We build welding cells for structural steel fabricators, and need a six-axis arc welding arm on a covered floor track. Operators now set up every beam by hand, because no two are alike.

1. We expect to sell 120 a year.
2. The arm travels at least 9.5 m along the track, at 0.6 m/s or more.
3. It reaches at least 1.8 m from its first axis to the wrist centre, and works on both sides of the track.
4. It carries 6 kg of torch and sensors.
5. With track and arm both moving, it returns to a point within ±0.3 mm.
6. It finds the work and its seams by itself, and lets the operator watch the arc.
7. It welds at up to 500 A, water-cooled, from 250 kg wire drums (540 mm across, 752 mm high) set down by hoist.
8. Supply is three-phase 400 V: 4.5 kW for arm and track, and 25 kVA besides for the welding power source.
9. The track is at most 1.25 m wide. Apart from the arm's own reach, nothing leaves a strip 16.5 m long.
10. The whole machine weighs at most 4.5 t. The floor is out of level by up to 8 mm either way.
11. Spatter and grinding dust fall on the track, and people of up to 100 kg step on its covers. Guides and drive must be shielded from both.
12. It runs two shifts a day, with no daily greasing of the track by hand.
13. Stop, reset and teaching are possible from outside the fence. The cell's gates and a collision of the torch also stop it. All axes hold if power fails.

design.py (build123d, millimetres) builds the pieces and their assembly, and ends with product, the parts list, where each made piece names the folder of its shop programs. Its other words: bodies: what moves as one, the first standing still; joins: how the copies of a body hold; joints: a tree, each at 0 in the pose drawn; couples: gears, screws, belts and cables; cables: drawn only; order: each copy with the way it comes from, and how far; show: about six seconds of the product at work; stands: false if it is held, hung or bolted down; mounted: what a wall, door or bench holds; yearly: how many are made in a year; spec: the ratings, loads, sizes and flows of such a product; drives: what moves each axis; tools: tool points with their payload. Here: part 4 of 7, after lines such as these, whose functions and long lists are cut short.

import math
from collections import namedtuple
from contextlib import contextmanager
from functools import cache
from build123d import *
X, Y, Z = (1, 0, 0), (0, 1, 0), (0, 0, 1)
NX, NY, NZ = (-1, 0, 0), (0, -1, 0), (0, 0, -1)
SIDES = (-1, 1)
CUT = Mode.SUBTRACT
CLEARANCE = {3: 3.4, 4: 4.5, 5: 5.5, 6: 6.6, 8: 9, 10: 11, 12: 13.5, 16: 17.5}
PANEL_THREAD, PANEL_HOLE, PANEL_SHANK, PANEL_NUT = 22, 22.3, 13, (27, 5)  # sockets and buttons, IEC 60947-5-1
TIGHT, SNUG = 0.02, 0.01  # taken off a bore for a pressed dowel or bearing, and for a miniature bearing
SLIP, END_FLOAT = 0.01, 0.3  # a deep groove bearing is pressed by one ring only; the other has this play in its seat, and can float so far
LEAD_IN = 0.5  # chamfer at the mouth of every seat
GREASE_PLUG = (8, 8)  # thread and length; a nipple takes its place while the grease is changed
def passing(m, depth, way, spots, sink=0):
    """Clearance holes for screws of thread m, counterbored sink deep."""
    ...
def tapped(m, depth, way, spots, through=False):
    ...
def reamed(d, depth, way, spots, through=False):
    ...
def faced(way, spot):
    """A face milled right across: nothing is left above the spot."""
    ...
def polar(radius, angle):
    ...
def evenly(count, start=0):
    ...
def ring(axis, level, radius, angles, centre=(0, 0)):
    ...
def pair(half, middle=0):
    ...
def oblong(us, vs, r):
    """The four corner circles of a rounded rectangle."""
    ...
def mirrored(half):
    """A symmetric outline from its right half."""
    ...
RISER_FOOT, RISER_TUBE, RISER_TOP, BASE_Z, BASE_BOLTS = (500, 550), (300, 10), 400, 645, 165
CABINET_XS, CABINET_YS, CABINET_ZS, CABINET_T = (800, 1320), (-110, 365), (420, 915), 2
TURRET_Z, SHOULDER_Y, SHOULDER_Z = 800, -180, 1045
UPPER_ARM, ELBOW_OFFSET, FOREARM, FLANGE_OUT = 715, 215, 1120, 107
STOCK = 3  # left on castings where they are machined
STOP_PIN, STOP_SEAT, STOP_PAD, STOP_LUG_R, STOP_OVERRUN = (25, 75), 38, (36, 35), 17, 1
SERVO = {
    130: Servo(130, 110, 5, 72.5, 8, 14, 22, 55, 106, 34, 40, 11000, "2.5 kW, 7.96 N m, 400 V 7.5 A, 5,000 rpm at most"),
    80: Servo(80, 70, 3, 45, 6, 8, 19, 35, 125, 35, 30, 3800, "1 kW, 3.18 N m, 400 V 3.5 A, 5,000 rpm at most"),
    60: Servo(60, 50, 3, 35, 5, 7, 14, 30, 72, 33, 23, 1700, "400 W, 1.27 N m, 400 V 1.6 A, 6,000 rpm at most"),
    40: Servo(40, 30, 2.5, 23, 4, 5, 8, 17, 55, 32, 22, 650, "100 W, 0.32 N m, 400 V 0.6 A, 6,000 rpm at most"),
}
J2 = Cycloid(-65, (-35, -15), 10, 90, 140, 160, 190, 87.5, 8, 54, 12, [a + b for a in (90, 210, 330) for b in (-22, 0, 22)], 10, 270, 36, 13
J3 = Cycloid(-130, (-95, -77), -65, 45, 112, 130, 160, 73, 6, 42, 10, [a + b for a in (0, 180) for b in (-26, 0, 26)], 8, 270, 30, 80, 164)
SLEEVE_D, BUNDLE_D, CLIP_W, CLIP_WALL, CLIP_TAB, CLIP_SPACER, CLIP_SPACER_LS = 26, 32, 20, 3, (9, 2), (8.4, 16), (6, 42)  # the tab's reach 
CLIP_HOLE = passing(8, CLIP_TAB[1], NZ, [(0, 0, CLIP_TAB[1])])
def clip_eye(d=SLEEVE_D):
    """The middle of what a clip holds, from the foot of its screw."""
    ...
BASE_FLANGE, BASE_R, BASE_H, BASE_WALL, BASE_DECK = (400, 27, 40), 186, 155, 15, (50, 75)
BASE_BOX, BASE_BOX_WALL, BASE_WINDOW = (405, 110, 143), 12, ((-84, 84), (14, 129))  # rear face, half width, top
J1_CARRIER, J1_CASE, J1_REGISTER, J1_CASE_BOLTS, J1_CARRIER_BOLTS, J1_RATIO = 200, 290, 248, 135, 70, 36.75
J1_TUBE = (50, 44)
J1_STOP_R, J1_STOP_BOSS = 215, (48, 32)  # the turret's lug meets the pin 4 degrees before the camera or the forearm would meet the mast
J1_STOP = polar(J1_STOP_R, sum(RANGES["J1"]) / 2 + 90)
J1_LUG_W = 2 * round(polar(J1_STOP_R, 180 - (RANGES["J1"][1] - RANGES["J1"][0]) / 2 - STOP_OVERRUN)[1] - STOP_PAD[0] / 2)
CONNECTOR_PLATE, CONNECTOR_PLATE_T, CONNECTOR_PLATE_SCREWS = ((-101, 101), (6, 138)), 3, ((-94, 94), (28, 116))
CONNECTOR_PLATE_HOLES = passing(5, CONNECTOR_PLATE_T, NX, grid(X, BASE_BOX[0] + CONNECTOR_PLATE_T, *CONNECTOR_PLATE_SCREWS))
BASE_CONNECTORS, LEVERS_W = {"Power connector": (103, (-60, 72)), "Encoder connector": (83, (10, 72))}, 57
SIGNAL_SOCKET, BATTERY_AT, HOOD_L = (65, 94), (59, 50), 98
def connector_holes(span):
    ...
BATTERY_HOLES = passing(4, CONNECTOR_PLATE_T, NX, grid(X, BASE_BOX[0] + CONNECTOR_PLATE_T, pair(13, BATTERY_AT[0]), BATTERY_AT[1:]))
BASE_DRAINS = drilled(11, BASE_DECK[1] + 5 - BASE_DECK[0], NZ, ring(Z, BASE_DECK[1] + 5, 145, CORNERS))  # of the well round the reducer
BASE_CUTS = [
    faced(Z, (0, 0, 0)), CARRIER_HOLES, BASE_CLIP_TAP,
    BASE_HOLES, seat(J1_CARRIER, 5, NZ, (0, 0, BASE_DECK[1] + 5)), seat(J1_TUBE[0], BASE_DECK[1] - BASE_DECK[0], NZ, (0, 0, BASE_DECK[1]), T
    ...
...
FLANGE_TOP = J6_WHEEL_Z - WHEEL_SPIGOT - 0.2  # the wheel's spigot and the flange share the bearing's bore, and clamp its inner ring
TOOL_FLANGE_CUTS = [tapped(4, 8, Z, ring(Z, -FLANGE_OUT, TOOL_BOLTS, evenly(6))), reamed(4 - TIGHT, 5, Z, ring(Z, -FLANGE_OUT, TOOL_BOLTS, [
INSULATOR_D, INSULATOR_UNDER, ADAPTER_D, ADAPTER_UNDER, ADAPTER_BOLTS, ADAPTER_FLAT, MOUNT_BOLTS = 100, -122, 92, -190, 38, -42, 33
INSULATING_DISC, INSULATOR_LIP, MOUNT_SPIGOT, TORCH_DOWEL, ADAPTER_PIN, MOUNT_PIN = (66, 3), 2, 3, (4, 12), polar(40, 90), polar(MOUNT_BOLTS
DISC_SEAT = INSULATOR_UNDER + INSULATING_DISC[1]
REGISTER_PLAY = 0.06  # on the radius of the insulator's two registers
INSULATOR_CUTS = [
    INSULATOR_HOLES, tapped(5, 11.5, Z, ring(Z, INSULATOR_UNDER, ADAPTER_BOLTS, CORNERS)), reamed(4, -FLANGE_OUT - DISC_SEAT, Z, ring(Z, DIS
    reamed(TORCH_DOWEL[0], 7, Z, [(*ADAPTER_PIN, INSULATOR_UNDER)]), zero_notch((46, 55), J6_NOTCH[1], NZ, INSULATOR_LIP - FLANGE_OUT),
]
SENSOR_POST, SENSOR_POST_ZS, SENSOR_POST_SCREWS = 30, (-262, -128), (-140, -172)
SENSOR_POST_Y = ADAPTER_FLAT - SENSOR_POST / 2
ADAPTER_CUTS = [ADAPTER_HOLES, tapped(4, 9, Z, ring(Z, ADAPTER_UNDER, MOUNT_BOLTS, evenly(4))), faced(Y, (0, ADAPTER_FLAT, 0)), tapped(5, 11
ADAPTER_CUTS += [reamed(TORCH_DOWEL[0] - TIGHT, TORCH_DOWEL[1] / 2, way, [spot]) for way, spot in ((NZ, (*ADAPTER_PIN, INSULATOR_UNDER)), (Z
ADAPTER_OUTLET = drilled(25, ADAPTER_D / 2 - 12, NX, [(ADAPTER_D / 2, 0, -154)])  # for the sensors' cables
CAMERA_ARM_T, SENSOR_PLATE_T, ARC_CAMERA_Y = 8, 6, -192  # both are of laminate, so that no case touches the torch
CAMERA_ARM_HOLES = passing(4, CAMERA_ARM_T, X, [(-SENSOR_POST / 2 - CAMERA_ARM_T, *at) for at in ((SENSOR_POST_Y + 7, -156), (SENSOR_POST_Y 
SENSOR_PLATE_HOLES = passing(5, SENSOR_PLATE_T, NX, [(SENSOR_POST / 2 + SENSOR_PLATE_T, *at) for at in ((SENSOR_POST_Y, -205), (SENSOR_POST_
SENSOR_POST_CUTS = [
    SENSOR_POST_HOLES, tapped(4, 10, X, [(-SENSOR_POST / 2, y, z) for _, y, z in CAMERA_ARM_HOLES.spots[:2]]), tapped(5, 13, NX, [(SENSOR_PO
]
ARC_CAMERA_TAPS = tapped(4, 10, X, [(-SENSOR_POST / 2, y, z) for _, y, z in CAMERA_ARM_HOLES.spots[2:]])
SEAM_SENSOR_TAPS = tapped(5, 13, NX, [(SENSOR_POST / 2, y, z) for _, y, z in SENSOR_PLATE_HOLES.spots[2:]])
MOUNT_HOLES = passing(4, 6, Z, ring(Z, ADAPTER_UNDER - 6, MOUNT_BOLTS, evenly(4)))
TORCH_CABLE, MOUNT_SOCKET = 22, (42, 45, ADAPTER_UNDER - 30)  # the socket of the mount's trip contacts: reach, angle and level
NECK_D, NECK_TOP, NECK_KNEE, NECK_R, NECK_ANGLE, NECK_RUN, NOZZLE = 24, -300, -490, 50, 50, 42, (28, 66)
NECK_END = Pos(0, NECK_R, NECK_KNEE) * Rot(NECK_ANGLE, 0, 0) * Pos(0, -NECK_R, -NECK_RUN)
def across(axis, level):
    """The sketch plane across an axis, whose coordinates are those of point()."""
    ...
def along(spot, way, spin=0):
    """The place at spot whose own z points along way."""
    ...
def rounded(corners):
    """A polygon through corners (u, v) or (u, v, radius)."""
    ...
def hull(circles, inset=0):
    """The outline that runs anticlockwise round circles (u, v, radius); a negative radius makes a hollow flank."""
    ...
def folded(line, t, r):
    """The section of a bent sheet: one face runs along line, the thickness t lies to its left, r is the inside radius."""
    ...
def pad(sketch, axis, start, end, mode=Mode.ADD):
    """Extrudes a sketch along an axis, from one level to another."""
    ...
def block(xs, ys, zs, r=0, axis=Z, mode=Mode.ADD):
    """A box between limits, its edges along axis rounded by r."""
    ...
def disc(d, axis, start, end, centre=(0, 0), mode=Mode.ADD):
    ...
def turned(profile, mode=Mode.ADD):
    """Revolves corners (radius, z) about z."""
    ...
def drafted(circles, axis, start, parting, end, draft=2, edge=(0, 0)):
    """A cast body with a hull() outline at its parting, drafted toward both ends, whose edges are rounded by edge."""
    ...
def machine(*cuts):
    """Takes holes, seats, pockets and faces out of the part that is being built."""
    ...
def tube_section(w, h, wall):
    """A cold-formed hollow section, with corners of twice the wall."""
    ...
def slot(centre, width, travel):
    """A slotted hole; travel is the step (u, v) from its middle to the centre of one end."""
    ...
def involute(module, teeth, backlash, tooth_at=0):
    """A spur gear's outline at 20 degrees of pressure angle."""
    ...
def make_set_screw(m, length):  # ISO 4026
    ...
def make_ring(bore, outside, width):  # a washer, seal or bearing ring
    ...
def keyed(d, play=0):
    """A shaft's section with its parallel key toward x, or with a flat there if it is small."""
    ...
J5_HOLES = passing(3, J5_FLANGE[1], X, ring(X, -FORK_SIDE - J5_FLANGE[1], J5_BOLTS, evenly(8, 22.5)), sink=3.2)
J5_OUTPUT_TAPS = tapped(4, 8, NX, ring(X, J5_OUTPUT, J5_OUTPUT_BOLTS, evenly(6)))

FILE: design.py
def make_j5_reducer_housing():
    with BuildPart() as housing:
        disc(J5_BODY - 0.02, X, -FORK_SIDE, J5_OUTPUT - 2)
        disc(J5_FLANGE[0], X, -FORK_SIDE - J5_FLANGE[1], -FORK_SIDE)
        disc(J5_OUTPUT_D + 0.05, X, J5_OUTPUT - 18.1, J5_OUTPUT, mode=CUT)
        disc(12.1, X, -SHAFT_END, J5_OUTPUT, mode=CUT)
        disc(43, X, J5_OUTPUT - 32.1, J5_OUTPUT - 18, mode=CUT)
        machine(J5_HOLES)
    return housing.part


def make_j5_reducer_output():
    with BuildPart() as output:
        disc(J5_OUTPUT_D, X, J5_OUTPUT - 18, J5_OUTPUT)
        disc(J5_PILOT[0] - 0.02, X, J5_OUTPUT, J5_OUTPUT + J5_PILOT[1])
        machine(J5_OUTPUT_TAPS)
    return output.part


def make_j5_wave_generator():
    with BuildPart() as shaft:
        disc(42.5, X, J5_OUTPUT - 32, J5_OUTPUT - 18.2)
        disc(12, X, -WRIST_PULLEY_X, J5_OUTPUT - 32)
        pad(keyed(8), X, -SHAFT_END, -WRIST_PULLEY_X)
    return shaft.part


def pulley_tap(teeth, width, bore):
    return tapped(4, pitch_radius(teeth) - bore / 2 + SHAFT_FLAT, NX, [(pitch_radius(teeth), 0, width / 2)], True)


@cache
def make_pulley(teeth, width, bore, flanges=2):
    """A T5 pulley whose bore has a flat toward x, and a set screw over it. With one flange, that lies on z = 0, and the belt slides on from the other side."""
    r = pitch_radius(teeth) - 0.5
    with BuildPart() as pulley:
        with BuildSketch():
            Circle(r)
            with PolarLocations(r, teeth):
                Polygon((0.3, -1.85), (0.3, 1.85), (-1.7, 0.95), (-1.7, -0.95), align=None, mode=CUT)
        extrude(amount=width)
        for z in (0, width - 1)[:flanges]:
            disc(2 * r + 4, Z, z, z + 1)
        if bore:
            pad(keyed(bore, 0.02), Z, 0, width, CUT)
            machine(pulley_tap(teeth, width, bore))
    return pulley.part


J4_PULLEY_L = J4_BELT_W + 4
PULLEYS = {  # teeth, length, bore, flanges
    "Small pulley": (WRIST_TEETH[1][0], WRIST_PULLEY_L, 8, 1), "Large pulley": (WRIST_TEETH[1][1], WRIST_PULLEY_L, 8, 2),
    "Bend pulley": (WRIST_TEETH[-1][0], WRIST_PULLEY_L, 8, 1), "Roll pulley": (J4_TEETH[0], J4_PULLEY_L, SERVO[60].shaft, 1),
}
J4_PULLEY_HUB = J4_BELT_Y - J4_PULLEY_L / 2 - J4_INPUT
J4_PULLEY_HOLES = passing(4, J4_PULLEY_L + J4_PULLEY_HUB, NZ, ring(Z, J4_PULLEY_L, J4_INPUT_BOLTS, evenly(6)), sink=5)


def make_ring_pulley():
    with BuildPart() as pulley:
        add(make_pulley(J4_TEETH[1], J4_PULLEY_L, 0))
        disc(J4_INPUT_D + 8, Z, -J4_PULLEY_HUB - 3, 0)
        disc(J4_INPUT_D + 0.02, Z, -J4_PULLEY_HUB - 3, -J4_PULLEY_HUB, mode=CUT)
        disc(J4_BORE, Z, -J4_PULLEY_HUB, J4_PULLEY_L, mode=CUT)
        machine(J4_PULLEY_HOLES)
    return pulley.part


@cache
def make_belt(teeth, belt_teeth, width):
    """A T5 belt round a pulley at the origin and another along x; its teeth are drawn in the free runs only."""
    (r1, r2), span = map(pitch_radius, teeth), belt_span(teeth, belt_teeth)
    lean = math.degrees(math.asin((r1 - r2) / span))
    run = span * math.cos(math.radians(lean))
    with BuildPart() as belt:
        with BuildSketch(Plane.XY.offset(-width / 2)):
            add(hull([(0, 0, r1), (span, 0, r2)], -0.5))
            add(hull([(0, 0, r1), (span, 0, r2)], 0.5), mode=CUT)
            for flip in (0, 180):
                with Locations(*[Rot(flip, 0, 0) * Rot(0, 0, -lean) * Pos(s, r1 - 0.5) for s in range(12, int(run) - 11, BELT_PITCH)]):
                    Polygon((-1.4, 0.2), (-0.9, -1.2), (0.9, -1.2), (1.4, 0.2), align=None)
        extrude(amount=width, dir=Z)
    return belt.part


PINION_KEY_AT = (4 - 1.2, 0, sum(CHEEK_GEAR_XS) / 2)


def make_hypoid_pinion():  # the teeth of the bought pair are left out, and their cones drawn
    d, start, end = J6_PINION_HEAD
    with BuildPart() as pinion:
        turned([(0, -PINION_END), (4.002, -PINION_END), (4.002, -PINION_SPAN), (5, -PINION_SPAN), (5, start), (d / 2, end), (5, end + 1), (5, PINION_SPAN), (4.002, PINION_SPAN), (4.002, CHEEK_GEAR_XS[1] + 1), (0, CHEEK_GEAR_XS[1] + 1)])
        with Locations(PINION_KEY_AT):
            add(make_pinion_key(), mode=CUT)
    return pinion.part


def make_pinion_key():  # DIN 6885 A
    w, long = PINION_KEY
    with BuildPart() as key:
        pad(slot((0, 0), w, (0, (long - w) / 2)), X, 0, w)
    return key.part


def make_pinion_plug():
    m, long, nose = PINION_PLUG
    with BuildPart() as plug:
        turned([(0, 0), (m / 2, 0), (m / 2, -long), (10.5, -long), (10.5, -long - nose), (8.5, -long - nose), (8.5, -long - nose + 1.5), (0, -long - nose + 1.5)])
        with BuildSketch():
            RegularPolygon(6, 6, major_radius=False)
        extrude(amount=-7, mode=CUT)
    return plug.part


def cheek_teeth(teeth):
    pad(involute(CHEEK_MODULE, teeth, CHEEK_BACKLASH), Z, *CHEEK_GEAR_XS)


CHEEK_GEAR_BORE, CHEEK_KEYWAY = 8 - SNUG, 5
IDLER_BORE = [(BEARINGS["686"][2] / 2 - SNUG / 2, CHEEK_GEAR_XS[0]), (BEARINGS["686"][2] / 2 - SNUG / 2, IDLER_SEAT + BEARINGS["686"][3]), (5.5, IDLER_SEAT + BEARINGS["686"][3]), (5.5, CHEEK_GEAR_XS[1])]
IDLER_PIN_R, IDLER_PIN_TIP, IDLER_PIN_HEAD = (BEARINGS["686"][0] - SLIP) / 2, CHEEK_FLOOR - IDLER_PIN_SEAT, IDLER_SEAT + BEARINGS["686"][3]  # its head holds the inner ring against a spacer
IDLER_PIN_PROFILE = [(0, IDLER_PIN_TIP), (2.6, IDLER_PIN_TIP), (IDLER_PIN_R, IDLER_PIN_TIP + 0.4), (IDLER_PIN_R, IDLER_PIN_HEAD), (4, IDLER_PIN_HEAD), (4, IDLER_PIN_HEAD + 2), (0, IDLER_PIN_HEAD + 2)]
IDLER_SPACER = (6.1, 8, IDLER_SEAT - CHEEK_FLOOR)


def make_cheek_gear():
    with BuildPart() as gear:
        cheek_teeth(CHEEK_TEETH)
        disc(CHEEK_GEAR_BORE, Z, *CHEEK_GEAR_XS, mode=CUT)
        block((0, CHEEK_KEYWAY), pair(PINION_KEY[0] / 2), CHEEK_GEAR_XS, mode=CUT)
    return gear.part


def make_cheek_idler():
    with BuildPart() as gear:
        cheek_teeth(IDLER_TEETH)
        turned([(0, CHEEK_GEAR_XS[0]), *IDLER_BORE, (0, CHEEK_GEAR_XS[1])], CUT)
    return gear.part


def make_idler_pin():
    return lathed(IDLER_PIN_PROFILE)


def make_hypoid_wheel():
    d, t, sleeve = J6_WHEEL
    z, bore, spigot = J6_WHEEL_Z, WRIST_BORE / 2, ROLLER_BEARING[0] / 2 - 0.003
    with BuildPart() as wheel:
        turned([(bore, z - WHEEL_SPIGOT), (spigot, z - WHEEL_SPIGOT), (spigot, z + WHEEL_SHIM), (d / 2, z + WHEEL_SHIM), (d / 2, z + t), (sleeve / 2, z + t), (sleeve / 2, DRUM_TOP - 0.5), (bore, DRUM_TOP - 0.5)])
        machine(J6_WHEEL_HOLES)
    return wheel.part


# ---------------------------------------------------------------- arm


def waisted(axis, span, reach, draft=1.5, pull=X):
    """A slab between two levels of axis, whose faces lean together both ways along pull."""
    (low, high), fall = span, reach * math.tan(math.radians(draft))
    corners = [(-reach, low + fall), (0, low), (reach, low + fall), (reach, high - fall), (0, high), (-reach, high - fall)]
    plane = Plane(origin=(0, 0, 0), x_dir=pull, z_dir=Vector(pull).cross(Vector(axis)))
    return Solid.extrude(plane.offset(-1000) * rounded(corners), plane.z_dir * 2000)


def base_outside():
    (side, thick, corner), (rear, half, top) = BASE_FLANGE, BASE_BOX
    with BuildPart() as base:
        add(drafted(oblong(pair(side / 2), pair(side / 2), corner), Z, -STOCK, -STOCK, thick, edge=(0, 4)))
        add(drafted([(0, 0, BASE_R)], Z, -STOCK, -STOCK, BASE_H, 1.2, edge=(0, 3)))
        add(drafted(oblong((100, rear + STOCK + 3), pair(half + 3), 16), Z, -STOCK, -STOCK, top, 1.2, edge=(0, 6)))
        add(drafted([(0, 0, BASE_R - BASE_WALL - 2)], Z, BASE_DECK[1] + 5, BASE_H, BASE_H, edge=(8, 0)), mode=CUT)
    return base.part


def base_room(prints=0):
    rear, half, top = BASE_BOX
    with BuildPart() as room:
        add(drafted([(0, 0, BASE_R - BASE_WALL)], Z, -STOCK - prints, -STOCK, BASE_DECK[0], edge=(0, 8)))
        block((BASE_R, rear - BASE_BOX_WALL), pair(half - BASE_BOX_WALL), (BASE_BOX_WALL, top - BASE_BOX_WALL), 8, X)
        block((120, BASE_R + 10), pair(70), (BASE_BOX_WALL + 1, BASE_DECK[0] - 1), 8, X)
        block((rear - 20, rear + 8 + prints), *BASE_WINDOW, 10, X)
        disc(J1_STOP_BOSS[0], Z, top - BASE_BOX_WALL - J1_STOP_BOSS[1], top, J1_STOP, CUT)
    return room.part


def make_base():
    with BuildPart() as base:
        add(base_outside())
        add(base_room(), mode=CUT)
        machine(*BASE_CUTS, BASE_DRAINS)
    return base.part


def make_connector_plate():
    x = BASE_BOX[0]
    with BuildPart() as plate:
        with BuildSketch(Plane.YZ.offset(x)):
            add(hull(oblong(*CONNECTOR_PLATE, 6)))
            with Locations(SIGNAL_SOCKET):
                Circle(PANEL_HOLE / 2, mode=CUT)
            for span, at in BASE_CONNECTORS.values():
                with Locations(at):
                    RectangleRounded(35, span - 17, 3, mode=CUT)
                    with Locations(*[spot[:2] for spot in connector_holes(span).spots]):
                        Circle(CLEARANCE[4] / 2, mode=CUT)
        extrude(amount=CONNECTOR_PLATE_T)
        machine(CONNECTOR_PLATE_HOLES, BATTERY_HOLES)
    return plate.part


J1_TUBE_L = TURRET_Z + TURRET_DECK + 2 - BASE_Z - BASE_DECK[0]
J1_TUBE_PROFILE = [(J1_TUBE[1] / 2 + 1, 0), (J1_TUBE[0] / 2 - 0.6, 0), (J1_TUBE[0] / 2 + 0.025, 1.5), (J1_TUBE[0] / 2 + 0.025, 25), (J1_TUBE[0] / 2 + 2, 25), (J1_TUBE[0] / 2 + 2, 30), (J1_TUBE[0] / 2, 30),
                   (J1_TUBE[0] / 2, J1_TUBE_L - 1.5), (J1_TUBE[0] / 2 - 0.6, J1_TUBE_L), (J1_TUBE[1] / 2 + 1, J1_TUBE_L), (J1_TUBE[1] / 2, J1_TUBE_L - 1), (J1_TUBE[1] / 2, 1)]


def lathed(profile, *cuts):
    with BuildPart() as piece:
        turned(profile)
        machine(*cuts)
    return piece.part


def make_cable_tube():
    return lathed(J1_TUBE_PROFILE)


def turret_outside():
    with BuildPart() as turret:
        turned([(0, -4), (TURRET_R, -4), (TURRET_R, TURRET_RIM + 4, 14), (138, TURRET_DECK + 3, 40), (0, TURRET_DECK + 7)])
        add(drafted([(176, 15, 10), (224, 15, 10)], X, -J1_LUG_W / 2, 0, J1_LUG_W / 2, edge=(3, 3)).rotate(Axis.Z, 180))  # the lug that meets the stop
        add(waisted(Z, (-2.5, 200), TURRET_R + 10, 1.1), mode=Mode.INTERSECT)
        add(drafted([(*SHOULDER, SHOULDER_R + 2), (-135, 40, 16), (-66, 55, 16)], X, TURRET_UPRIGHT[0], 0, TURRET_UPRIGHT[1], edge=(4, 6)))
        add(drafted(oblong(TURRET_BACK[1], (TURRET_RIM, TURRET_DECK + 5.5), 9), X, TURRET_BACK[0][0], 0, TURRET_BACK[0][1], 1.2, edge=(3, 3)))
        add(drafted(oblong((-36, 64), (TURRET_RIM - 2, TURRET_DECK + 6), 9), X, 0, 0, TURRET_R - 1, 1.2, edge=(0, 3)))  # the boom's pad
        for y, toe, high in TURRET_RIBS:
            rib = Solid.make_loft([(across(X, x) * hull([(y, 20, r), (y, z, r)])).outer_wire() for x, z, r in ((toe, 26, 4.5), (TURRET_UPRIGHT[0] + 6, high - 8, 8))], ruled=True)
            add(rib)
        add(drafted(TURRET_POCKET, X, 2, TURRET_UPRIGHT[1] + 1, TURRET_UPRIGHT[1] + 1, edge=(6, 0)), mode=CUT)
        add(drafted([(*J2_STOP, J2_STOP_BOSS[0])], X, TURRET_UPRIGHT[0], 0, J2_STOP_BOSS[1], edge=(0, 4)))
    return turret.part


def turret_rooms(prints=0):
    """The cored bores: the gear chamber with the way for the cables, and the room for J2's input gear."""
    with BuildPart() as chamber:
        turned([(0, -6 - prints), (J1_REGISTER / 2 - 7, -6 - prints), (J1_REGISTER / 2 - 8, TURRET_CHAMBER + 4, 8), (22, TURRET_CHAMBER + 4), (22, TURRET_DECK + 9 + prints), (0, TURRET_DECK + 9 + prints)])
    with BuildPart() as bore:
        turned([(0, TURRET_UPRIGHT[0] - prints), (J2.body_d / 2 - 4, TURRET_UPRIGHT[0] - prints), (J2.body_d / 2 - 4, 50, 10), (50, 66), (50, TURRET_UPRIGHT[1] + prints), (0, TURRET_UPRIGHT[1] + prints)])
    return chamber.part, along((0, *SHOULDER), X) * bore.part


def make_turret():
    with BuildPart() as turret:
        add(turret_outside())
        add(turret_rooms(), mode=CUT)
        machine(*TURRET_CUTS)
        add(Solid.make_cylinder(TURRET_VENT.d / 2, TURRET_VENT.depth + 3, Plane(VENT_AT, z_dir=TURRET_VENT.way).offset(-3)), mode=CUT)
    return turret.part


GUARD_TAPS = tapped(4, GUARD_T, X, [(GUARD_X - GUARD_T, y, z) for _, y, z in SOCKET_PLATE_HOLES.spots], True)


def make_motor_guard():
    with BuildPart() as guard:
        pad(rounded(GUARD_OUTLINE), X, GUARD_X - GUARD_T, GUARD_X)
        pad(folded([(GUARD_X - GUARD_FOOT, TURRET_DECK), (GUARD_X, TURRET_DECK), (GUARD_X, 90)], GUARD_T, GUARD_T), Y, GUARD_FOOT_YS[0] + GUARD_T, GUARD_FOOT_YS[1] - GUARD_T)
        disc(PANEL_HOLE + 16, X, GUARD_X - GUARD_T, GUARD_X, SOCKET_AT, CUT)
        machine(GUARD_HOLES, GUARD_TAPS, GUARD_CLIP_HOLE)
    return guard.part


def make_socket_plate():
    with BuildPart() as plate:
        with BuildSketch(Plane.YZ.offset(GUARD_X - GUARD_T)):
            add(hull([(y, z, 9) for _, y, z in SOCKET_PLATE_HOLES.spots]))
            with Locations(SOCKET_AT):
                Circle(PANEL_HOLE / 2, mode=CUT)
        extrude(amount=SOCKET_PLATE_T, dir=NX)
        machine(SOCKET_PLATE_HOLES)
    return plate.part


def make_boom_foot():
    with BuildPart() as foot:
        pad(rounded(BOOM_FOOT_OUTLINE), Z, TURRET_DECK, TURRET_DECK + BOOM_FOOT_T)
        disc(30, Z, TURRET_DECK, TURRET_DECK + BOOM_FOOT_T, BOOM_AT, CUT)  # drains the boom
        machine(BOOM_FOOT_HOLES)
    return foot.part

def make_camera_boom():
    deep, wide, wall = BOOM_TUBE
    section, at = tube_section(wide, deep, wall), Pos(*BOOM_AT, TURRET_DECK + BOOM_FOOT_T)
    with BuildPart() as boom:
        extrude(at * section, amount=BOOM_RISE, dir=Z)
        at = at * Pos(0, 0, BOOM_RISE)
        for radius, angle in BOOM_ARCS:
            centre = at * Pos(0, -radius, 0)
            revolve(at * section, Axis(centre.position, X), angle)
            at = centre * Rot(angle, 0, 0) * Pos(0, radius, 0)
        extrude(at * section, amount=BOOM_END, dir=at.z_axis.direction)
        machine(BOOM_HOLES, BOOM_INLET)
    return boom.part


def make_camera_plate():
    with BuildPart() as plate:
        block((-BOOM_TUBE[1] / 2 - CAMERA_PLATE_T, -BOOM_TUBE[1] / 2), pair(39), CAMERA_PLATE_SPAN, 8, X)
        machine(CAMERA_PLATE_HOLES)
    return plate.part


def make_camera_tail():
    with BuildPart() as tail:
        block(pair(BOOM_TUBE[1] / 2), pair(BOOM_TUBE[0] / 2), (0.5, CAMERA_TAIL), 6)
        machine(CAMERA_TAPS)
    return tail.part


def make_survey_camera():
    wide, high, long = CAMERA
    with BuildPart() as camera:
        block(pair(wide / 2), pair(high / 2), (CAMERA_TAIL, CAMERA_TAIL + long), 14, X)
        chamfer(camera.edges().group_by(Axis.X)[0] + camera.edges().group_by(Axis.X)[-1], 4)
        waist, middle = 4, CAMERA_TAIL + long / 2  # between the lenses' housings
        for side in SIDES:
            pad(rounded([(side * (high / 2 - deep), middle + end * (long / 2 - 70 - 3 * deep)) for end, deep in ((-1, -1), (-1, waist), (1, waist), (1, -1))]), X, *pair(wide), CUT)
        for z, sunk in ((45, 0), (long / 2, waist), (long - 45, 0)):  # two lenses and the projector look down
            disc(34, Y, -high / 2, -high / 2 + sunk + 3, (0, CAMERA_TAIL + z), CUT)
    return camera.part


def upper_arm_outside():
    with BuildPart() as arm:
        add(drafted(ARM_OUTLINE, X, ARM_OUTSIDE - 5, ARM_PARTING, -60))
        pad(rounded(ARM_SIDE), Y, -200, 200, Mode.INTERSECT)
        sides = arm.faces().filter_by(lambda f: abs(f.normal_at().X) < 0.2).edges()
        rims = arm.faces().filter_by(lambda f: abs(f.normal_at().X) > 0.2).edges().filter_by(lambda e: e in sides)
        fillet(rims, 7)
        add(drafted([(3, 0, ARM_HUB_R)], X, -80, -80, ARM_HUBS[0] + STOCK))
        add(drafted([CLAMP_BOSS], X, ARM_INSIDE, ARM_INSIDE, CLAMP_BOSS_END, edge=(0, 4)))
        for angle in J2_LUGS:
            add(drafted([(*polar(r, angle), STOP_LUG_R + 1.5) for r in J2_LUG_RADII], X, ARM_PARTING - 4, ARM_PARTING, J2_LUG_END, 1.2, edge=(3, 2)))
        for angle in J3_LUGS:
            lug = drafted([(*polar(r, angle), STOP_LUG_R + 0.5) for r in J3_LUG_RADII], X, J3_LUG_XS[0], ARM_PARTING, J3_LUG_XS[1], 1.2, edge=(6, 2))
            add(Pos(0, 0, UPPER_ARM) * lug)
        add(drafted([(0, 0, J2.body_d / 2 - 2)], X, J2.face + 2 * STOCK, ARM_HUBS[0] + STOCK, ARM_HUBS[0] + STOCK, edge=(6, 0)), mode=CUT)
        add(drafted(ARM_POCKETS[1], X, ARM_OUTSIDE - 1, ARM_OUTSIDE - 1, ARM_FLOORS[1], 2.5, edge=(0, 5)), mode=CUT)
    return arm.part


def upper_arm_rooms(prints=0):
    """The hollow of the beam, and the pocket for the screws of J2."""
    with BuildPart() as room:
        pad(hull(ARM_OUTLINE, ARM_WALL + 1), X, ARM_OUTSIDE, -60)
        pad(rounded([(*p, 8) for p in ARM_ROOM]), Y, -200, 200, Mode.INTERSECT)
        for window in ARM_WINDOWS:
            pad(hull([(*at, ARM_WINDOW_R) for at in window]), X, ARM_GROOVE_FLOOR, ARM_INSIDE + 14 + prints)
    return room.part, drafted(ARM_POCKETS[0], X, ARM_OUTSIDE - prints, ARM_PARTING, ARM_FLOORS[0], 1.2, edge=(0, 5))


def make_upper_arm():
    with BuildPart() as arm:
        add(upper_arm_outside())
        add(upper_arm_rooms(), mode=CUT)
        machine(*ARM_CLAMP_TAPS, *ARM_CUTS)
    return arm.part


def make_clip(d):
    (x, _, r), (tail, t) = clip_eye(d), CLIP_TAB
    with BuildPart() as clip:
        disc(2 * r, Y, *pair(CLIP_W / 2), (x, r))
        block((-tail, x), pair(CLIP_W / 2), (0, t))
        disc(d, Y, *pair(CLIP_W / 2), (x, r), CUT)
        machine(CLIP_HOLE)
    return clip.part


def make_clip_bracket():
    line = [(CLAMP_BOSS_END + CLIP_BRACKET_LEG, CLIP_BRACKET_Y), (CLAMP_BOSS_END, CLIP_BRACKET_Y), (CLAMP_BOSS_END, CLAMP_BOSS[0] - 11)]
    with BuildPart() as bracket:
        pad(folded(line, CLIP_BRACKET_T, CLIP_BRACKET_T), Z, *CLIP_BRACKET_ZS)
        machine(CLIP_BRACKET_HOLE, CLIP_BRACKET_TAP)
    return bracket.part


def washer_plate(unit):
    """Lies under three of the output's screws, with their middle one toward y."""
    holes = washer_plate_holes(unit)
    with BuildPart() as plate:
        pad(hull([(y, z, unit.out_m + 1) for _, y, z in holes.spots]), X, -WASHER_PLATE_T, 0)
        machine(holes)
    return plate.part


def washer_plate_holes(unit):
    return passing(unit.out_m, WASHER_PLATE_T, X, ring(X, -WASHER_PLATE_T, unit.out_bolts, [a - unit.out_angles[1] for a in unit.out_angles[:3]]))


def make_shoulder_washer_plate():
    return washer_plate(J2)


def make_elbow_washer_plate():
    return washer_plate(J3)


def elbow_outside():
    with BuildPart() as box:
        pad(hull(ELBOW_BOX), Y, ELBOW_STEP - 5, ELBOW_REAR + 8)
        add(waisted(Y, (ELBOW_STEP, ELBOW_REAR + 5), 100), mode=Mode.INTERSECT)
    with BuildPart() as barrel:
        disc(2 * ELBOW_BARREL_R, Y, ELBOW_FRONT - 8, ELBOW_STEP + 10, (0, ELBOW_OFFSET))
        add(waisted(Y, (ELBOW_FRONT - 5, 0), 100), mode=Mode.INTERSECT)
    with BuildPart() as elbow:
        add(drafted(ELBOW_OUTLINE, X, -ELBOW_NECK, 0, ELBOW_NECK, edge=(3, 3)))
        add(drafted([(0, 0, ELBOW_BOSS_R)], X, J3.flange[1] - ELBOW_BOSS_STOCK, 0, J3.motor + STOCK, 1.5, edge=(0, 2)))
        add([box.part, barrel.part])
        add(drafted(ELBOW_POCKET, X, ELBOW_WEB, ELBOW_NECK + 1, ELBOW_NECK + 1, 4, edge=(4, 0)), mode=CUT)
        add(drafted(ELBOW_EAR_POCKET, X, -ELBOW_NECK - 1, -ELBOW_NECK - 1, -ELBOW_WEB, 4, edge=(0, 4)), mode=CUT)
        add(drafted([(*polar(ELBOW_BOSS_R - 20, J3_STOP_PIN[1]), J3_STOP_EAR), (*polar(*J3_STOP_PIN), J3_STOP_EAR)], X, J3.flange[1] - ELBOW_BOSS_STOCK, 0, 0, 1.5))
    return elbow.part


def elbow_rooms(prints=0):
    with BuildPart() as third:
        left, right = J3.flange[1] - ELBOW_BOSS_STOCK - prints, J3.motor + STOCK + prints
        turned([(0, left), (J3.body_d / 2 - 4, left), (J3.body_d / 2 - 4, 10, 10), (ELBOW_CORES[0] / 2, 24), (ELBOW_CORES[0] / 2, right), (0, right)])
    with BuildPart() as fourth:
        disc(ELBOW_CORES[1], Y, ELBOW_FRONT - 6 - prints, ELBOW_REAR + 6 + prints, (0, ELBOW_OFFSET))
        pad(hull(ELBOW_BELT_ROOM), Y, ELBOW_REAR - 28, ELBOW_REAR + 6 + prints)
    return along((0, 0, 0), X) * third.part, fourth.part


def make_elbow():
    with BuildPart() as elbow:
        add(elbow_outside())
        add(elbow_rooms(), mode=CUT)
        machine(ELBOW_WEB_TAPS, *ELBOW_CUTS)
    return elbow.part


def make_roll_motor_plate():
    half, ear, bend = J4_PLATE_W / 2, ELBOW_REAR + J4_PLATE_EARS, 2 * J4_PLATE_T
    with BuildPart() as plate:
        pad(folded([(-half, ear), (-half, ELBOW_REAR), (half, ELBOW_REAR), (half, ear)], J4_PLATE_T, J4_PLATE_T), Z, *J4_PLATE_EAR_ZS)
        block(pair(half - bend - 5), (ELBOW_REAR, ELBOW_REAR + J4_PLATE_T), J4_PLATE_ZS, 5, Y)
        disc(SERVO[60].pilot + 0.3, Y, ELBOW_REAR, ear, (0, J4_MOTOR_Z), CUT)
        middle, travel = -sum(J4_SLOTS) / 2, (0, (J4_SLOTS[1] - J4_SLOTS[0]) / 2)
        pad(slot((0, ELBOW_OFFSET + middle), LINER[0] + 4, travel), Y, ELBOW_REAR, ear, CUT)
        for x, _, z in J4_PLATE_HOLES.spots:  # the belt is slackened and tightened in these slots
            pad(slot((x, z + middle), CLEARANCE[6], travel), Y, ELBOW_REAR, ELBOW_REAR + J4_PLATE_T, CUT)
        machine(*J4_PLATE_CUTS)
    return plate.part


def make_elbow_cover():
    def shell(wall):
        half, low = ELBOW_COVER_W / 2, ELBOW_COVER_ZS[0]
        ends = ((ELBOW_REAR + 0.5 - wall, ELBOW_COVER_ZS[1]), (ELBOW_COVER_REAR - wall, ELBOW_COVER_REAR_TOP))
        rims = [across(Y, y) * hull([(12 - half, low + 12, 12), (half - 12, low + 12, 12), (half - 44, top - 44, 44), (44 - half, top - 44, 44)], wall) for y, top in ends]
        body = Solid.make_loft([rim.outer_wire() for rim in rims], ruled=True)
        return body.fillet(8 - wall, body.edges().group_by(Axis.Y)[-1])

    with BuildPart() as cover:
        add(shell(0))
        add(shell(ELBOW_COVER_WALL), mode=CUT)
        # It is open below, and so are its ways for the torch cable and the harness: it lifts off with both in place
        inner, low = ELBOW_COVER_W / 2 - ELBOW_COVER_WALL, ELBOW_COVER_ZS[0]
        block(pair(inner), (ELBOW_REAR, ELBOW_COVER_REAR - ELBOW_COVER_WALL), (low, low + 12), mode=CUT)
        block(pair(ELBOW_COVER_W), (ELBOW_REAR, ELBOW_COVER_REAR), (low, low + 8), mode=CUT)
        for x, z in ((0, ELBOW_OFFSET), ELBOW_HARNESS_AT):
            pad(hull([(x, low, ELBOW_COVER_WAY / 2), (x, z, ELBOW_COVER_WAY / 2)]), Y, ELBOW_COVER_REAR - 10, ELBOW_COVER_REAR, CUT)
        disc(PANEL_HOLE, X, -ELBOW_COVER_W / 2, -ELBOW_COVER_W / 2 + ELBOW_COVER_WALL, ELBOW_SOCKET_AT, CUT)
        machine(*ELBOW_COVER_HOLES)
    return cover.part


def make_feeder_plate():
    with BuildPart() as plate:
        block(pair(FEEDER_PLATE_W / 2), FEEDER_PLATE_YS, (ELBOW_PAD, ELBOW_PAD + FEEDER_PLATE_T), 10)
        machine(FEEDER_PLATE_HOLES, FEEDER_HOLES)
    return plate.part


def make_feeder_case():
    (front, back), (low, top) = FEEDER_YS, FEEDER_ZS
    with BuildPart() as case:
        pad(rounded(mirrored([(FEEDER_W / 2, low, 4), (FEEDER_W / 2, top - 24, 6), (FEEDER_W / 2 - 24, top, 6)])), Y, front, back)
        for x, y, z in FEEDER_TAPS.spots:  # insulating feet
            disc(26, Z, z, low, (x, y))
        for side in SIDES:
            with Locations(*[(side * FEEDER_W / 2, y, z + step) for y in (70, 165, 260) for z in (145, 240) for step in (0, 14, 28)]):
                Box(6, 72, 6, mode=CUT)
            block(pair(1, side * FEEDER_W / 2), FEEDER_YS, pair(0.5, FEEDER_SEAM), mode=CUT)
            for y in FEEDER_LID_SCREWS[0]:
                for d, mode in ((10, Mode.ADD), (4, CUT)):
                    disc(d, X, *pair(1.5, side * (FEEDER_W / 2 + 1.5)), (y, FEEDER_LID_SCREWS[1]), mode)
        for y in (85, 245):  # the lid's hinges
            block((-30, 0), pair(22, y), (top, top + 9), 3, Y)
        for d, x, z in FEEDER_INLETS.values():
            disc(d + 6, Y, back, back + COUPLING_L, (x, z))
        machine(FEEDER_TAPS)
    return case.part


def make_feeder_block():
    with BuildPart() as front:
        block(pair(32), (FEEDER_YS[0] - 8, FEEDER_YS[0]), (FEEDER_ZS[0] + 8, ELBOW_OFFSET + 28), 5, Y)
        for x, y, z in FEEDER_WATER:
            disc(14, Y, y, FEEDER_YS[0] - 8, (x, z))
    return front.part


def make_feeder_socket():
    with BuildPart() as socket:
        disc(44, Y, FEEDER_YS[0] - 40, FEEDER_YS[0] - 8, (0, ELBOW_OFFSET))
        disc(FEEDER_NOSE[0], Y, *FEEDER_NOSE[1:], (0, ELBOW_OFFSET))
    return socket.part


TORCH_PLUG_TAP = tapped(FEEDER_NOSE[0], FEEDER_NOSE[2] - FEEDER_NOSE[1] - 2, NY, [(0, FEEDER_NOSE[2] - 2, ELBOW_OFFSET)], True)


def make_torch_plug():
    (d, long), tip, axis = TORCH_PLUG, FEEDER_NOSE[1], (0, ELBOW_OFFSET)
    with BuildPart() as torch_plug:
        disc(d, Y, tip - long, tip, axis)
        disc(d + 6, Y, tip - 6, TORCH_PLUG_TAP.spots[0][1], axis)  # union nut
        for x, y, z in TORCH_TAILS:
            disc(10, Z, z, ELBOW_OFFSET, (x, y))
        disc(TORCH_CABLE, Y, tip - long, tip, axis, CUT)
        machine(TORCH_PLUG_TAP)
    return torch_plug.part


def roll_flange_profile():
    bore, lip, rim, (hub, rise), t = LINER[0] / 2, J4_OUTPUT_D / 2, ROLL_FLANGE_D / 2, ROLL_FLANGE_HUB, ROLL_FLANGE_T
    hub, nest, deep = hub / 2 - 0.05, LINER_NEST[0] / 2, LINER_NEST[1]
    return [(bore, deep + LEAD_IN), (bore + LEAD_IN, deep), (nest, deep), (nest, LEAD_IN), (nest + LEAD_IN, 0),
            (lip, 0), (lip, LEAD_IN - ROLL_FLANGE_LIP), (lip + LEAD_IN, -ROLL_FLANGE_LIP), (rim - 1, -ROLL_FLANGE_LIP), (rim, 1 - ROLL_FLANGE_LIP), (rim, t - 1), (rim - 1, t),
            (hub, t), (hub, t + rise - LEAD_IN), (hub - LEAD_IN, t + rise), (bore + LEAD_IN, t + rise), (bore, t + rise - LEAD_IN)]


def make_roll_flange():
    return lathed(roll_flange_profile(), ROLL_FLANGE_HOLES, ROLL_FLANGE_TAPS, ROLL_FLANGE_PINS, ROLL_FLANGE_NOTCH)


COLLAR_R, COLLAR_ZS = LINER_NEST[0] / 2 - LINER_PLAY[0], [z - ROLL_FLANGE_T - ROLL_FLANGE_HUB[1] for z in (LINER_PLAY[1], LINER_NEST[1])]
LINER_PROFILE = [
    (LINER[1] / 2 + 1, -LINER[2]), (LINER[0] / 2 - 0.2, -LINER[2]), (LINER[0] / 2 - 0.2, COLLAR_ZS[0]), (COLLAR_R, COLLAR_ZS[0]), (COLLAR_R, COLLAR_ZS[1]),
    (LINER[0] / 2 + 0.045, COLLAR_ZS[1]), (LINER[0] / 2 + 0.045, 2), (LINER[0] / 2 - 0.3, 3), (LINER[1] / 2 + 1, 3), (LINER[1] / 2, 0), (LINER[1] / 2, 3 - LINER[2])]


def make_cable_liner():
    return lathed(LINER_PROFILE)


def make_cable_guide():
    (out, bore), (front, rear), (rim, long), way = (d / 2 for d in GUIDE_TUBE), GUIDE_SPAN, GUIDE_MOUTH, LINER[1] / 2
    with BuildPart() as guide:
        pad(hull([(x, y, GUIDE_EAR[0]) for x, y, _ in GUIDE_HOLES.spots]), Z, 0, GUIDE_EAR[1])
        disc(rim - 2, Z, 0, GUIDE_EAR[1], mode=CUT)
        turned([(way + 4, 0), (rim / 2, 0), (rim / 2, long, 2), (way, long, 6), (way, 2.5, 1), (way + 4, 2.5)])
        turned([(bore, front, 1.4), (out, front, 0.5), (out, rear, 0.5), (bore, rear, 1.4)])
        for angle in GUIDE_FINS:
            pad(Rot(0, 0, angle) * hull(oblong((out - 1.5, way + 6), pair(2.5), 1)), Z, 4, long - 1)
        for spot in GUIDE_HOLES.spots:  # it is centred in these slots once the belt is tight
            pad(slot(spot, CLEARANCE[GUIDE_HOLES.d], (0, -J4_SLOTS[0])), Z, 0, GUIDE_EAR[1], CUT)
    return guide.part


def make_fork_bush():
    bore, rim, long, lip = FORK_BUSH
    seated = FORK_HOLE / 2 - 0.1
    return lathed([(bore / 2, -long, 2), (seated, -long), (seated, 0), (rim / 2, 0), (rim / 2, lip, 1), (bore / 2, lip, 4)])


def forearm_tube(wall=0):
    sections = []
    for y, half, under, top, r in FOREARM_ROWS:
        lean = (top - r) * math.tan(math.radians(2))
        right = [(half - r - lean, under + r, r), (half - r, 0, r), (half - r - lean, top - r, r)]
        sections.append((across(Y, y) * hull(mirrored(right), wall)).outer_wire())
    return Solid.make_loft(sections)


def forearm_outside():
    with BuildPart() as fork:
        pad(hull(FORK_OUTLINE), X, *pair(FORK_SIDE + 8))
        add(waisted(X, pair(FORK_SIDE + 4), 100, pull=Z), mode=Mode.INTERSECT)
        add(drafted(oblong(pair(FORK_GAP), (-100, FORK_ROOT), 18), Z, -80, 0, 80, -1.2), mode=CUT)
    with BuildPart() as flange:
        disc(ROLL_FLANGE_D, Y, FOREARM_REAR - FOREARM_FLANGE_T, FOREARM_REAR + 8)
        add(waisted(Y, (0, FOREARM_REAR + 4.5), 100, pull=Z), mode=Mode.INTERSECT)
    with BuildPart() as forearm:
        add([fork.part, forearm_tube(), flange.part])
    return forearm.part


def forearm_room(prints=0):
    with BuildPart() as room:
        add(forearm_tube(FOREARM_WALL + 1))
        pad(hull(FORK_ROOM), X, *pair(FORK_GAP))
        disc(ROLL_FLANGE_HUB[0] + 5, Y, FOREARM_REAR - 12, FOREARM_REAR + 6 + prints)
        disc(FORK_HOLE, Y, FORK_ROOT - 2 - prints, FORK_ROOT + 30, (0, FORK_HOLE_Z))
    return room.part


def make_forearm():
    with BuildPart() as forearm:
        add(forearm_outside())
        add(forearm_room(), mode=CUT)
        machine(faced(NY, (0, FOREARM_REAR, 0)), FOREARM_HOLES, FOREARM_PINS, *FOREARM_CUTS)
    return forearm.part


def side_cover_outside(side):
    with BuildPart() as cover:
        add(drafted(FORK_OUTLINE, X, SIDE_COVER_RIM, SIDE_COVER_RIM, SIDE_COVER_OUT, 3, edge=(0, 6)))
        if side < 0:
            mirror(about=Plane.YZ, mode=Mode.REPLACE)
    return cover.part


def side_cover_room(side, prints=0):
    rim, floor = SIDE_COVER_RIM, SIDE_COVER_OUT - SIDE_COVER_WALL
    with BuildPart() as room:
        add(drafted([(u, v, r - SIDE_COVER_WALL) for u, v, r in FORK_OUTLINE], X, rim - prints, rim, floor, 3, edge=(0, 3)))
        add([drafted([(*at, SIDE_COVER_BOSS / 2 - 0.5)], X, rim, rim, floor, -2) for group in SIDE_COVER_SCREWS for at in group], mode=CUT)
        if side < 0:
            mirror(about=Plane.YZ, mode=Mode.REPLACE)
    return room.part


def side_cover_cuts(side):
    return [faced((side, 0, 0), (side * FORK_SIDE, 0, 0)), side_cover_holes(side)]


def side_cover(side):
    with BuildPart() as cover:
        add(side_cover_outside(side))
        add(side_cover_room(side), mode=CUT)
        machine(*side_cover_cuts(side))
    return cover.part


def make_near_side_cover():
    return side_cover(-1)


def make_far_side_cover():
    return side_cover(1)


def make_wrist_motor_plate():
    with BuildPart() as plate:
        with BuildSketch():
            RectangleRounded(*WRIST_PLATE[:2], 4)
            Circle(SERVO[40].pilot / 2 + 0.1, mode=CUT)
            with Locations(*[spot[:2] for spot in WRIST_PLATE_HOLES.spots]):  # the belt is tightened in these slots
                SlotCenterToCenter(3, CLEARANCE[4], mode=CUT)
        extrude(amount=WRIST_PLATE[2])
        machine(WRIST_PLATE_TAPS)
    return plate.part


def wrist_outside():
    with BuildPart() as drum:
        disc(2 * DRUM_R, Z, DRUM_UNDER - 6, DRUM_TOP + 2)
        add(waisted(Z, (DRUM_UNDER - 4, DRUM_TOP - 0.5), DRUM_R + 2, pull=Y), mode=Mode.INTERSECT)
        add(drafted(oblong((CHEEK_GAP[0] + 1, CHEEK_GAP[1] - 1), (DRUM_TOP - 6, DRUM_TOP + 3), 2), Y, -HORN_FOOT[0] / 2, 0, HORN_FOOT[0] / 2, 1.2))  # stock on the seat of the cable's horn
    with BuildPart() as cheeks:
        pad(hull(CHEEK_OUTLINE), X, J5_OUTPUT - 6, CHEEK_FACE + 6)
        add(waisted(X, (J5_OUTPUT - 3, CHEEK_FACE + 3.5), DRUM_R, pull=Y), mode=Mode.INTERSECT)
        add(drafted(oblong((CHEEK_GAP[0] + 2, CHEEK_GAP[1] - 2), (DRUM_TOP + 2, 60), 6), Y, -DRUM_R, 0, DRUM_R, -1.2), mode=CUT)
    with BuildPart() as boss:  # for the pinion's plug
        pad(hull([(0, J6_PINION[1], PINION_BOSS_R + 1), (*J6_PINION, PINION_BOSS_R)]), X, PLUG_FACE - 6, 0)
        add(waisted(X, (PLUG_FACE - 3.5, 10), DRUM_R, pull=Y), mode=Mode.INTERSECT)
    with BuildPart() as wrist:
        add([drum.part, cheeks.part, boss.part])
    return wrist.part

def wrist_room(prints=0):
    with BuildPart() as room:
        under, roof = DRUM_UNDER - 5 - prints, DRUM_UNDER + J6_CHAMBER[1] - 3
        turned([(0, under), (J6_CHAMBER[0] / 2 - 3, under), (J6_CHAMBER[0] / 2 - 3, roof, 5), (0, roof)])
    return room.part


def make_wrist_body():
    with BuildPart() as wrist:
        add(wrist_outside())
        add(wrist_room(), mode=CUT)
        machine(*WRIST_CUTS)
    return wrist.part


def make_wrist_guide():
    xs, throat, top = (CHEEK_GAP[0] + 0.5, CHEEK_GAP[1] - 0.5), HORN_THROAT / 2, DRUM_TOP + HORN_H
    mouth = throat + HORN_H / 2 * math.tan(math.radians(HORN_FLARE))
    with BuildPart() as horn:
        turned([(0, DRUM_TOP), (throat, DRUM_TOP), (throat, DRUM_TOP + HORN_H / 2, HORN_R), (mouth, top, 4), (HORN_W, top), (HORN_W, top + 1), (0, top + 1)])
        block((xs[0] + HORN_WALL, throat - 1), pair(HORN_W), (DRUM_TOP, top + 1), mode=Mode.INTERSECT)
    with BuildPart() as guide:
        block(xs, pair(HORN_W / 2), (DRUM_TOP, top), 3, X)
        block(xs, pair(HORN_FOOT[0] / 2), (DRUM_TOP, DRUM_TOP + HORN_FOOT[1]), 6)
        add(horn.part, mode=CUT)
        pad(slot((WRIST_PORT[0] + 5, WRIST_PORT[1]), CLEARANCE[GREASE_PLUG[0]], (5, 0)), Z, DRUM_TOP, top, CUT)  # the way to the grease plug
        machine(HORN_HOLES)
    return guide.part


TRUNNION = (BEARINGS["6805"][0] - SLIP, 28, FORK_SIDE - BEARINGS["6805"][3] - END_FLOAT)  # its seat, its shoulder and the shoulder's level


def make_cheek_cover():
    with BuildPart() as cover:
        pad(hull(CHEEK_OUTLINE, 0.5), X, CHEEK_FACE, CHEEK_FACE + CHEEK_COVER_T)
        disc(TRUNNION[1], X, CHEEK_FACE, TRUNNION[2])
        disc(TRUNNION[0], X, TRUNNION[2], FORK_SIDE)
        chamfer(cover.edges().group_by(Axis.X)[-1], LEAD_IN)
        machine(*CHEEK_COVER_CUTS)
    return cover.part


CROSS_SHAFT_PROFILE = [(0, CHEEK_FLOOR - 5), (2.6, CHEEK_FLOOR - 5), (3.004, CHEEK_FLOOR - 4.6), (3.004, CHEEK_FLOOR), (4, CHEEK_FLOOR), (4, CHEEK_GEAR_XS[0]), (5, CHEEK_GEAR_XS[0]),
                       (5, CROSS_SHOULDER), (4.004, CROSS_SHOULDER), (4.004, SHAFT_END - 0.4), (3.6, SHAFT_END), (0, SHAFT_END)]
CROSS_SHAFT_FLAT = (WRIST_PULLEY_X, SHAFT_END + 1)


def make_cross_shaft():
    with BuildPart() as shaft:
        turned(CROSS_SHAFT_PROFILE)
        cheek_teeth(CHEEK_TEETH)
        block((4 - SHAFT_FLAT, 6), pair(5), CROSS_SHAFT_FLAT, mode=CUT)
    return shaft.part


CAP_FLOOR, CAP_TOP, CAP_BORE = DRUM_UNDER - CAP_SHIM[2], DRUM_UNDER + CAP_REGISTER, ROLLER_BEARING[1] + 0.04
CAP_PROFILE = [
    (J6_SEAL[1] / 2, CAP_FLOOR), (J6_SEAL[1] / 2, DRUM_UNDER - CAP_T + LEAD_IN), (J6_SEAL[1] / 2 + LEAD_IN, DRUM_UNDER - CAP_T), (DRUM_R - 1, DRUM_UNDER - CAP_T), (DRUM_R, DRUM_UNDER - CAP_T + 1), (DRUM_R, CAP_TOP),
    (CAP_BORE / 2 + 0.3, CAP_TOP), (CAP_BORE / 2, CAP_TOP - 0.3), (CAP_BORE / 2, CAP_FLOOR)]


def make_bearing_cap():
    return lathed(CAP_PROFILE, CAP_HOLES, CAP_NOTCH)


def tool_flange_profile():
    bore, journal, rim, top = WRIST_BORE / 2, ROLLER_BEARING[0] / 2 - 0.003, J6_SEAL[0] / 2, FLANGE_TOP
    return [(bore + 1, -FLANGE_OUT), (rim - 1, -FLANGE_OUT), (rim, 1 - FLANGE_OUT), (rim, DRUM_UNDER), (journal, DRUM_UNDER), (journal, top - LEAD_IN), (journal - LEAD_IN, top), (bore, top), (bore, 1 - FLANGE_OUT)]


def make_tool_flange():
    return lathed(tool_flange_profile(), *TOOL_FLANGE_CUTS)


INSULATOR_PROFILE = [
    (WRIST_BORE / 2, DISC_SEAT), (INSULATING_DISC[0] / 2 + 0.1, DISC_SEAT), (INSULATING_DISC[0] / 2 + 0.1, INSULATOR_UNDER), (ADAPTER_D / 2 + REGISTER_PLAY, INSULATOR_UNDER), (ADAPTER_D / 2 + REGISTER_PLAY, INSULATOR_UNDER - INSULATOR_LIP),
    (INSULATOR_D / 2, INSULATOR_UNDER - INSULATOR_LIP), (INSULATOR_D / 2, INSULATOR_LIP - 1 - FLANGE_OUT), (INSULATOR_D / 2 - 1, INSULATOR_LIP - FLANGE_OUT), (J6_SEAL[0] / 2 + REGISTER_PLAY + LEAD_IN, INSULATOR_LIP - FLANGE_OUT),
    (J6_SEAL[0] / 2 + REGISTER_PLAY, INSULATOR_LIP - LEAD_IN - FLANGE_OUT), (J6_SEAL[0] / 2 + REGISTER_PLAY, -FLANGE_OUT), (WRIST_BORE / 2, -FLANGE_OUT)]
ADAPTER_PROFILE = [(WRIST_BORE / 2, ADAPTER_UNDER), (ADAPTER_D / 2 - 1, ADAPTER_UNDER), (ADAPTER_D / 2, ADAPTER_UNDER + 1), (ADAPTER_D / 2, INSULATOR_UNDER), (WRIST_BORE / 2, INSULATOR_UNDER)]


def make_torch_insulator():
    return lathed(INSULATOR_PROFILE, *INSULATOR_CUTS)


def make_insulating_disc():
    return make_ring(WRIST_BORE, *INSULATING_DISC)


def make_torch_adapter():
    return lathed(ADAPTER_PROFILE, *ADAPTER_CUTS, ADAPTER_OUTLET)


def make_sensor_post():
    with BuildPart() as post:
        block(pair(SENSOR_POST / 2), (ADAPTER_FLAT - SENSOR_POST, ADAPTER_FLAT), SENSOR_POST_ZS)
        machine(*SENSOR_POST_CUTS)
    return post.part


def make_camera_arm():
    near, far, outer, inner = [(y, z) for _, y, z in CAMERA_ARM_HOLES.spots]
    with BuildPart() as arm:
        outline = [(*near, 8), (SENSOR_POST_Y + 7, -138, 7), (-86, -121, -10), (*outer, 8), (*inner, 8), (-92, -150, -8), (*far, 8)]
        pad(hull(outline), X, -SENSOR_POST / 2 - CAMERA_ARM_T, -SENSOR_POST / 2)
        machine(CAMERA_ARM_HOLES)
    return arm.part


def make_sensor_plate():
    with BuildPart() as plate:
        pad(hull([(y, z, 12) for _, y, z in SENSOR_PLATE_HOLES.spots[::-1]]), X, SENSOR_POST / 2, SENSOR_POST / 2 + SENSOR_PLATE_T)
        machine(SENSOR_PLATE_HOLES)
    return plate.part


def make_arc_camera():
    with BuildPart() as camera:
        block(pair(SENSOR_POST / 2), pair(15, ARC_CAMERA_Y), (-76, 6), 3)
        block(pair(SENSOR_POST / 2), pair(32, ARC_CAMERA_Y), (-57, -47), 3)
        disc(22, Z, -102, -76, (0, ARC_CAMERA_Y + 3))
        machine(ARC_CAMERA_TAPS)
    return camera.part


def make_seam_sensor():
    with BuildPart() as sensor:
        pad(rounded([(-82, -286, 6), (-112, -204, 6), (-212, -190, 6), (-240, -200, 4), (-210, -280, 6), (-108, -302, 6)]), X, -30, SENSOR_POST / 2)
        for y in (-165, -205):  # plugs
            with Locations(Pos(-8, y, -200) * Rot(22, 0, 0)):
                Cylinder(6, 58, align=(Align.CENTER, Align.CENTER, Align.MIN))
        machine(SEAM_SENSOR_TAPS)
    return sensor.part


def make_collision_mount():
    top = ADAPTER_UNDER
    with BuildPart() as mount:
        turned([(0, top + MOUNT_SPIGOT), (WRIST_BORE / 2 - 0.02, top + MOUNT_SPIGOT), (WRIST_BORE / 2 - 0.02, top), (39, top), (39, top - 6), (29, top - 6), (29, top - 70, 4), (22, top - 74), (22, top - 82), (29, top - 84), (29, NECK_TOP, 3), (0, NECK_TOP)])
        extrude(Rot(0, 0, MOUNT_SOCKET[1]) * (Plane.YZ * hull([(0, MOUNT_SOCKET[2], 5)])), amount=MOUNT_SOCKET[0], dir=(*polar(1, MOUNT_SOCKET[1]), 0))
        machine(MOUNT_HOLES, reamed(TORCH_DOWEL[0], 6, NZ, [(*MOUNT_PIN, top)], True))
    return mount.part


def make_torch_neck():
    with BuildPart() as neck:
        disc(NECK_D, Z, NECK_KNEE, NECK_TOP)
        revolve(Pos(0, 0, NECK_KNEE) * hull([(0, 0, NECK_D / 2)]), Axis((0, NECK_R, NECK_KNEE), X), NECK_ANGLE)
        with Locations(NECK_END):
            Cylinder(NECK_D / 2, NECK_RUN, align=(Align.CENTER, Align.CENTER, Align.MIN))
    return neck.part


def make_nozzle_holder():
    return lathed([(0, 0), (14, 0, 2), (14, -NOZZLE[0], 2), (0, -NOZZLE[0])])


def make_gas_nozzle():
    top, tip = -NOZZLE[0], -sum(NOZZLE)
    return lathed([(0, top), (12.5, top), (12.5, tip + 26), (9, tip), (7.5, tip), (10, tip + 26), (3.5, tip + 26), (3, tip + 1), (0.6, tip + 1), (0.6, tip - 12), (0, tip - 12)])


def make_panel_socket():
    """A round socket for a panel whose front lies on z = 0."""
    r = PANEL_THREAD / 2
    return lathed([(0, -PANEL_SHANK), (r, -PANEL_SHANK), (r, 0), (r + 5, 0), (r + 5, 3), (r + 1, 3), (r + 1, 12), (r - 2, 12), (r - 2, 5), (0, 5)])


def make_panel_nut():
    with BuildPart() as nut:
        with BuildSketch():
            RegularPolygon(PANEL_NUT[0] / 2, 6, major_radius=False)
            Circle(PANEL_THREAD / 2, mode=CUT)
        extrude(amount=-PANEL_NUT[1])
    return nut.part


def heavy_connector(span):
    """A bulkhead housing on z = 0, with its hood plugged on and locked."""
    with BuildPart() as connector:
        for end in SIDES:  # a locking lever round each end
            block(pair(LEVERS_W / 2), sorted((end * (span / 2 - 30), end * (span / 2 + 14))), (14, 36), 5, X)
        block(pair(21.5), pair(span / 2 + 7), (14, 36), mode=CUT)
        block(pair(21.5), pair(span / 2 + 5), (0, 4), 4)
        block(pair(21.5), pair(span / 2 - 5), (4, HOOD_L - 18), 5)
        block(pair(16), pair(span / 2 - 10), (-14, 0), 3)  # the insert
        disc(38, Z, HOOD_L - 18, HOOD_L)  # gland
        machine(connector_holes(span))
    return connector.part


STOP_PIN_PROFILE = [(0, -STOP_SEAT), (STOP_PIN[0] / 2 - 0.6, -STOP_SEAT), (STOP_PIN[0] / 2, 2 - STOP_SEAT), (STOP_PIN[0] / 2, STOP_PIN[1] - STOP_SEAT - 1), (STOP_PIN[0] / 2 - 1, STOP_PIN[1] - STOP_SEAT), (0, STOP_PIN[1] - STOP_SEAT)]


def make_stop_pin():
    return lathed(STOP_PIN_PROFILE)


def make_stop_pad():
    return make_ring(STOP_PIN[0], *STOP_PAD)


def make_grease_plug():
    return make_set_screw(*GREASE_PLUG)


def make_breather():
    return lathed([(0, -10), (6, -10), (6, 0), (13, 0), (13, 6), (17, 6), (17, 38, 6), (0, 38)])


def make_junction_box():
    with BuildPart() as box:
        block(*JUNCTION_BOX, 3)
        machine(JUNCTION_HOLES)
    return box.part


BATTERY_TAPS = tapped(4, 8, NX, [(BASE_BOX[0], y, z) for _, y, z in BATTERY_HOLES.spots])


def make_battery_box():
    with BuildPart() as box:
        block((BASE_BOX[0] - 62, BASE_BOX[0]), pair(21, BATTERY_AT[0]), pair(15, BATTERY_AT[1]), 4, X)
        machine(BATTERY_TAPS)
    return box.part


def make_roller_ring(which):
    """The rollers are drawn as a ridge of the inner ring."""
    bore, outside, width = ROLLER_BEARING
    track = (bore + outside) / 4 + (0.1 if which == "outer" else 0)
    rim = outside / 2 if which == "outer" else bore / 2
    return lathed([(rim, 0), (track, 0), (track, width / 2 - 3.5), (track + 3.5, width / 2), (track, width / 2 + 3.5), (track, width), (rim, width)])


def make_angular_ring(which):
    """Each ring has one high shoulder, and the thrust goes from the one to the other. The balls are left out"""
    bore, between, outside, width = BEARINGS["708"]
    low, high, gap = between / 2, between / 2 + 1.5, 0.2
    inner = [(bore / 2, 0), (high, 0), (high, width / 2), (low, width / 2), (low, width), (bore / 2, width)]
    outer = [(high + gap, 0), (outside / 2, 0), (outside / 2, width), (low + gap, width), (low + gap, width / 2), (high + gap, width / 2)]
    return lathed(inner if which == "inner" else outer)


def make_bearing_ring(number, which):
    bore, between, outside, width = BEARINGS[number]
    return make_ring(bore, between, width) if which == "inner" else make_ring(between + 0.4, outside, width)


# ---------------------------------------------------------------- controller cabinet


def cabinet_front(inset, r):
    return hull(oblong(*((low + inset, high - inset) for low, high in (CABINET_XS, CABINET_ZS)), r))
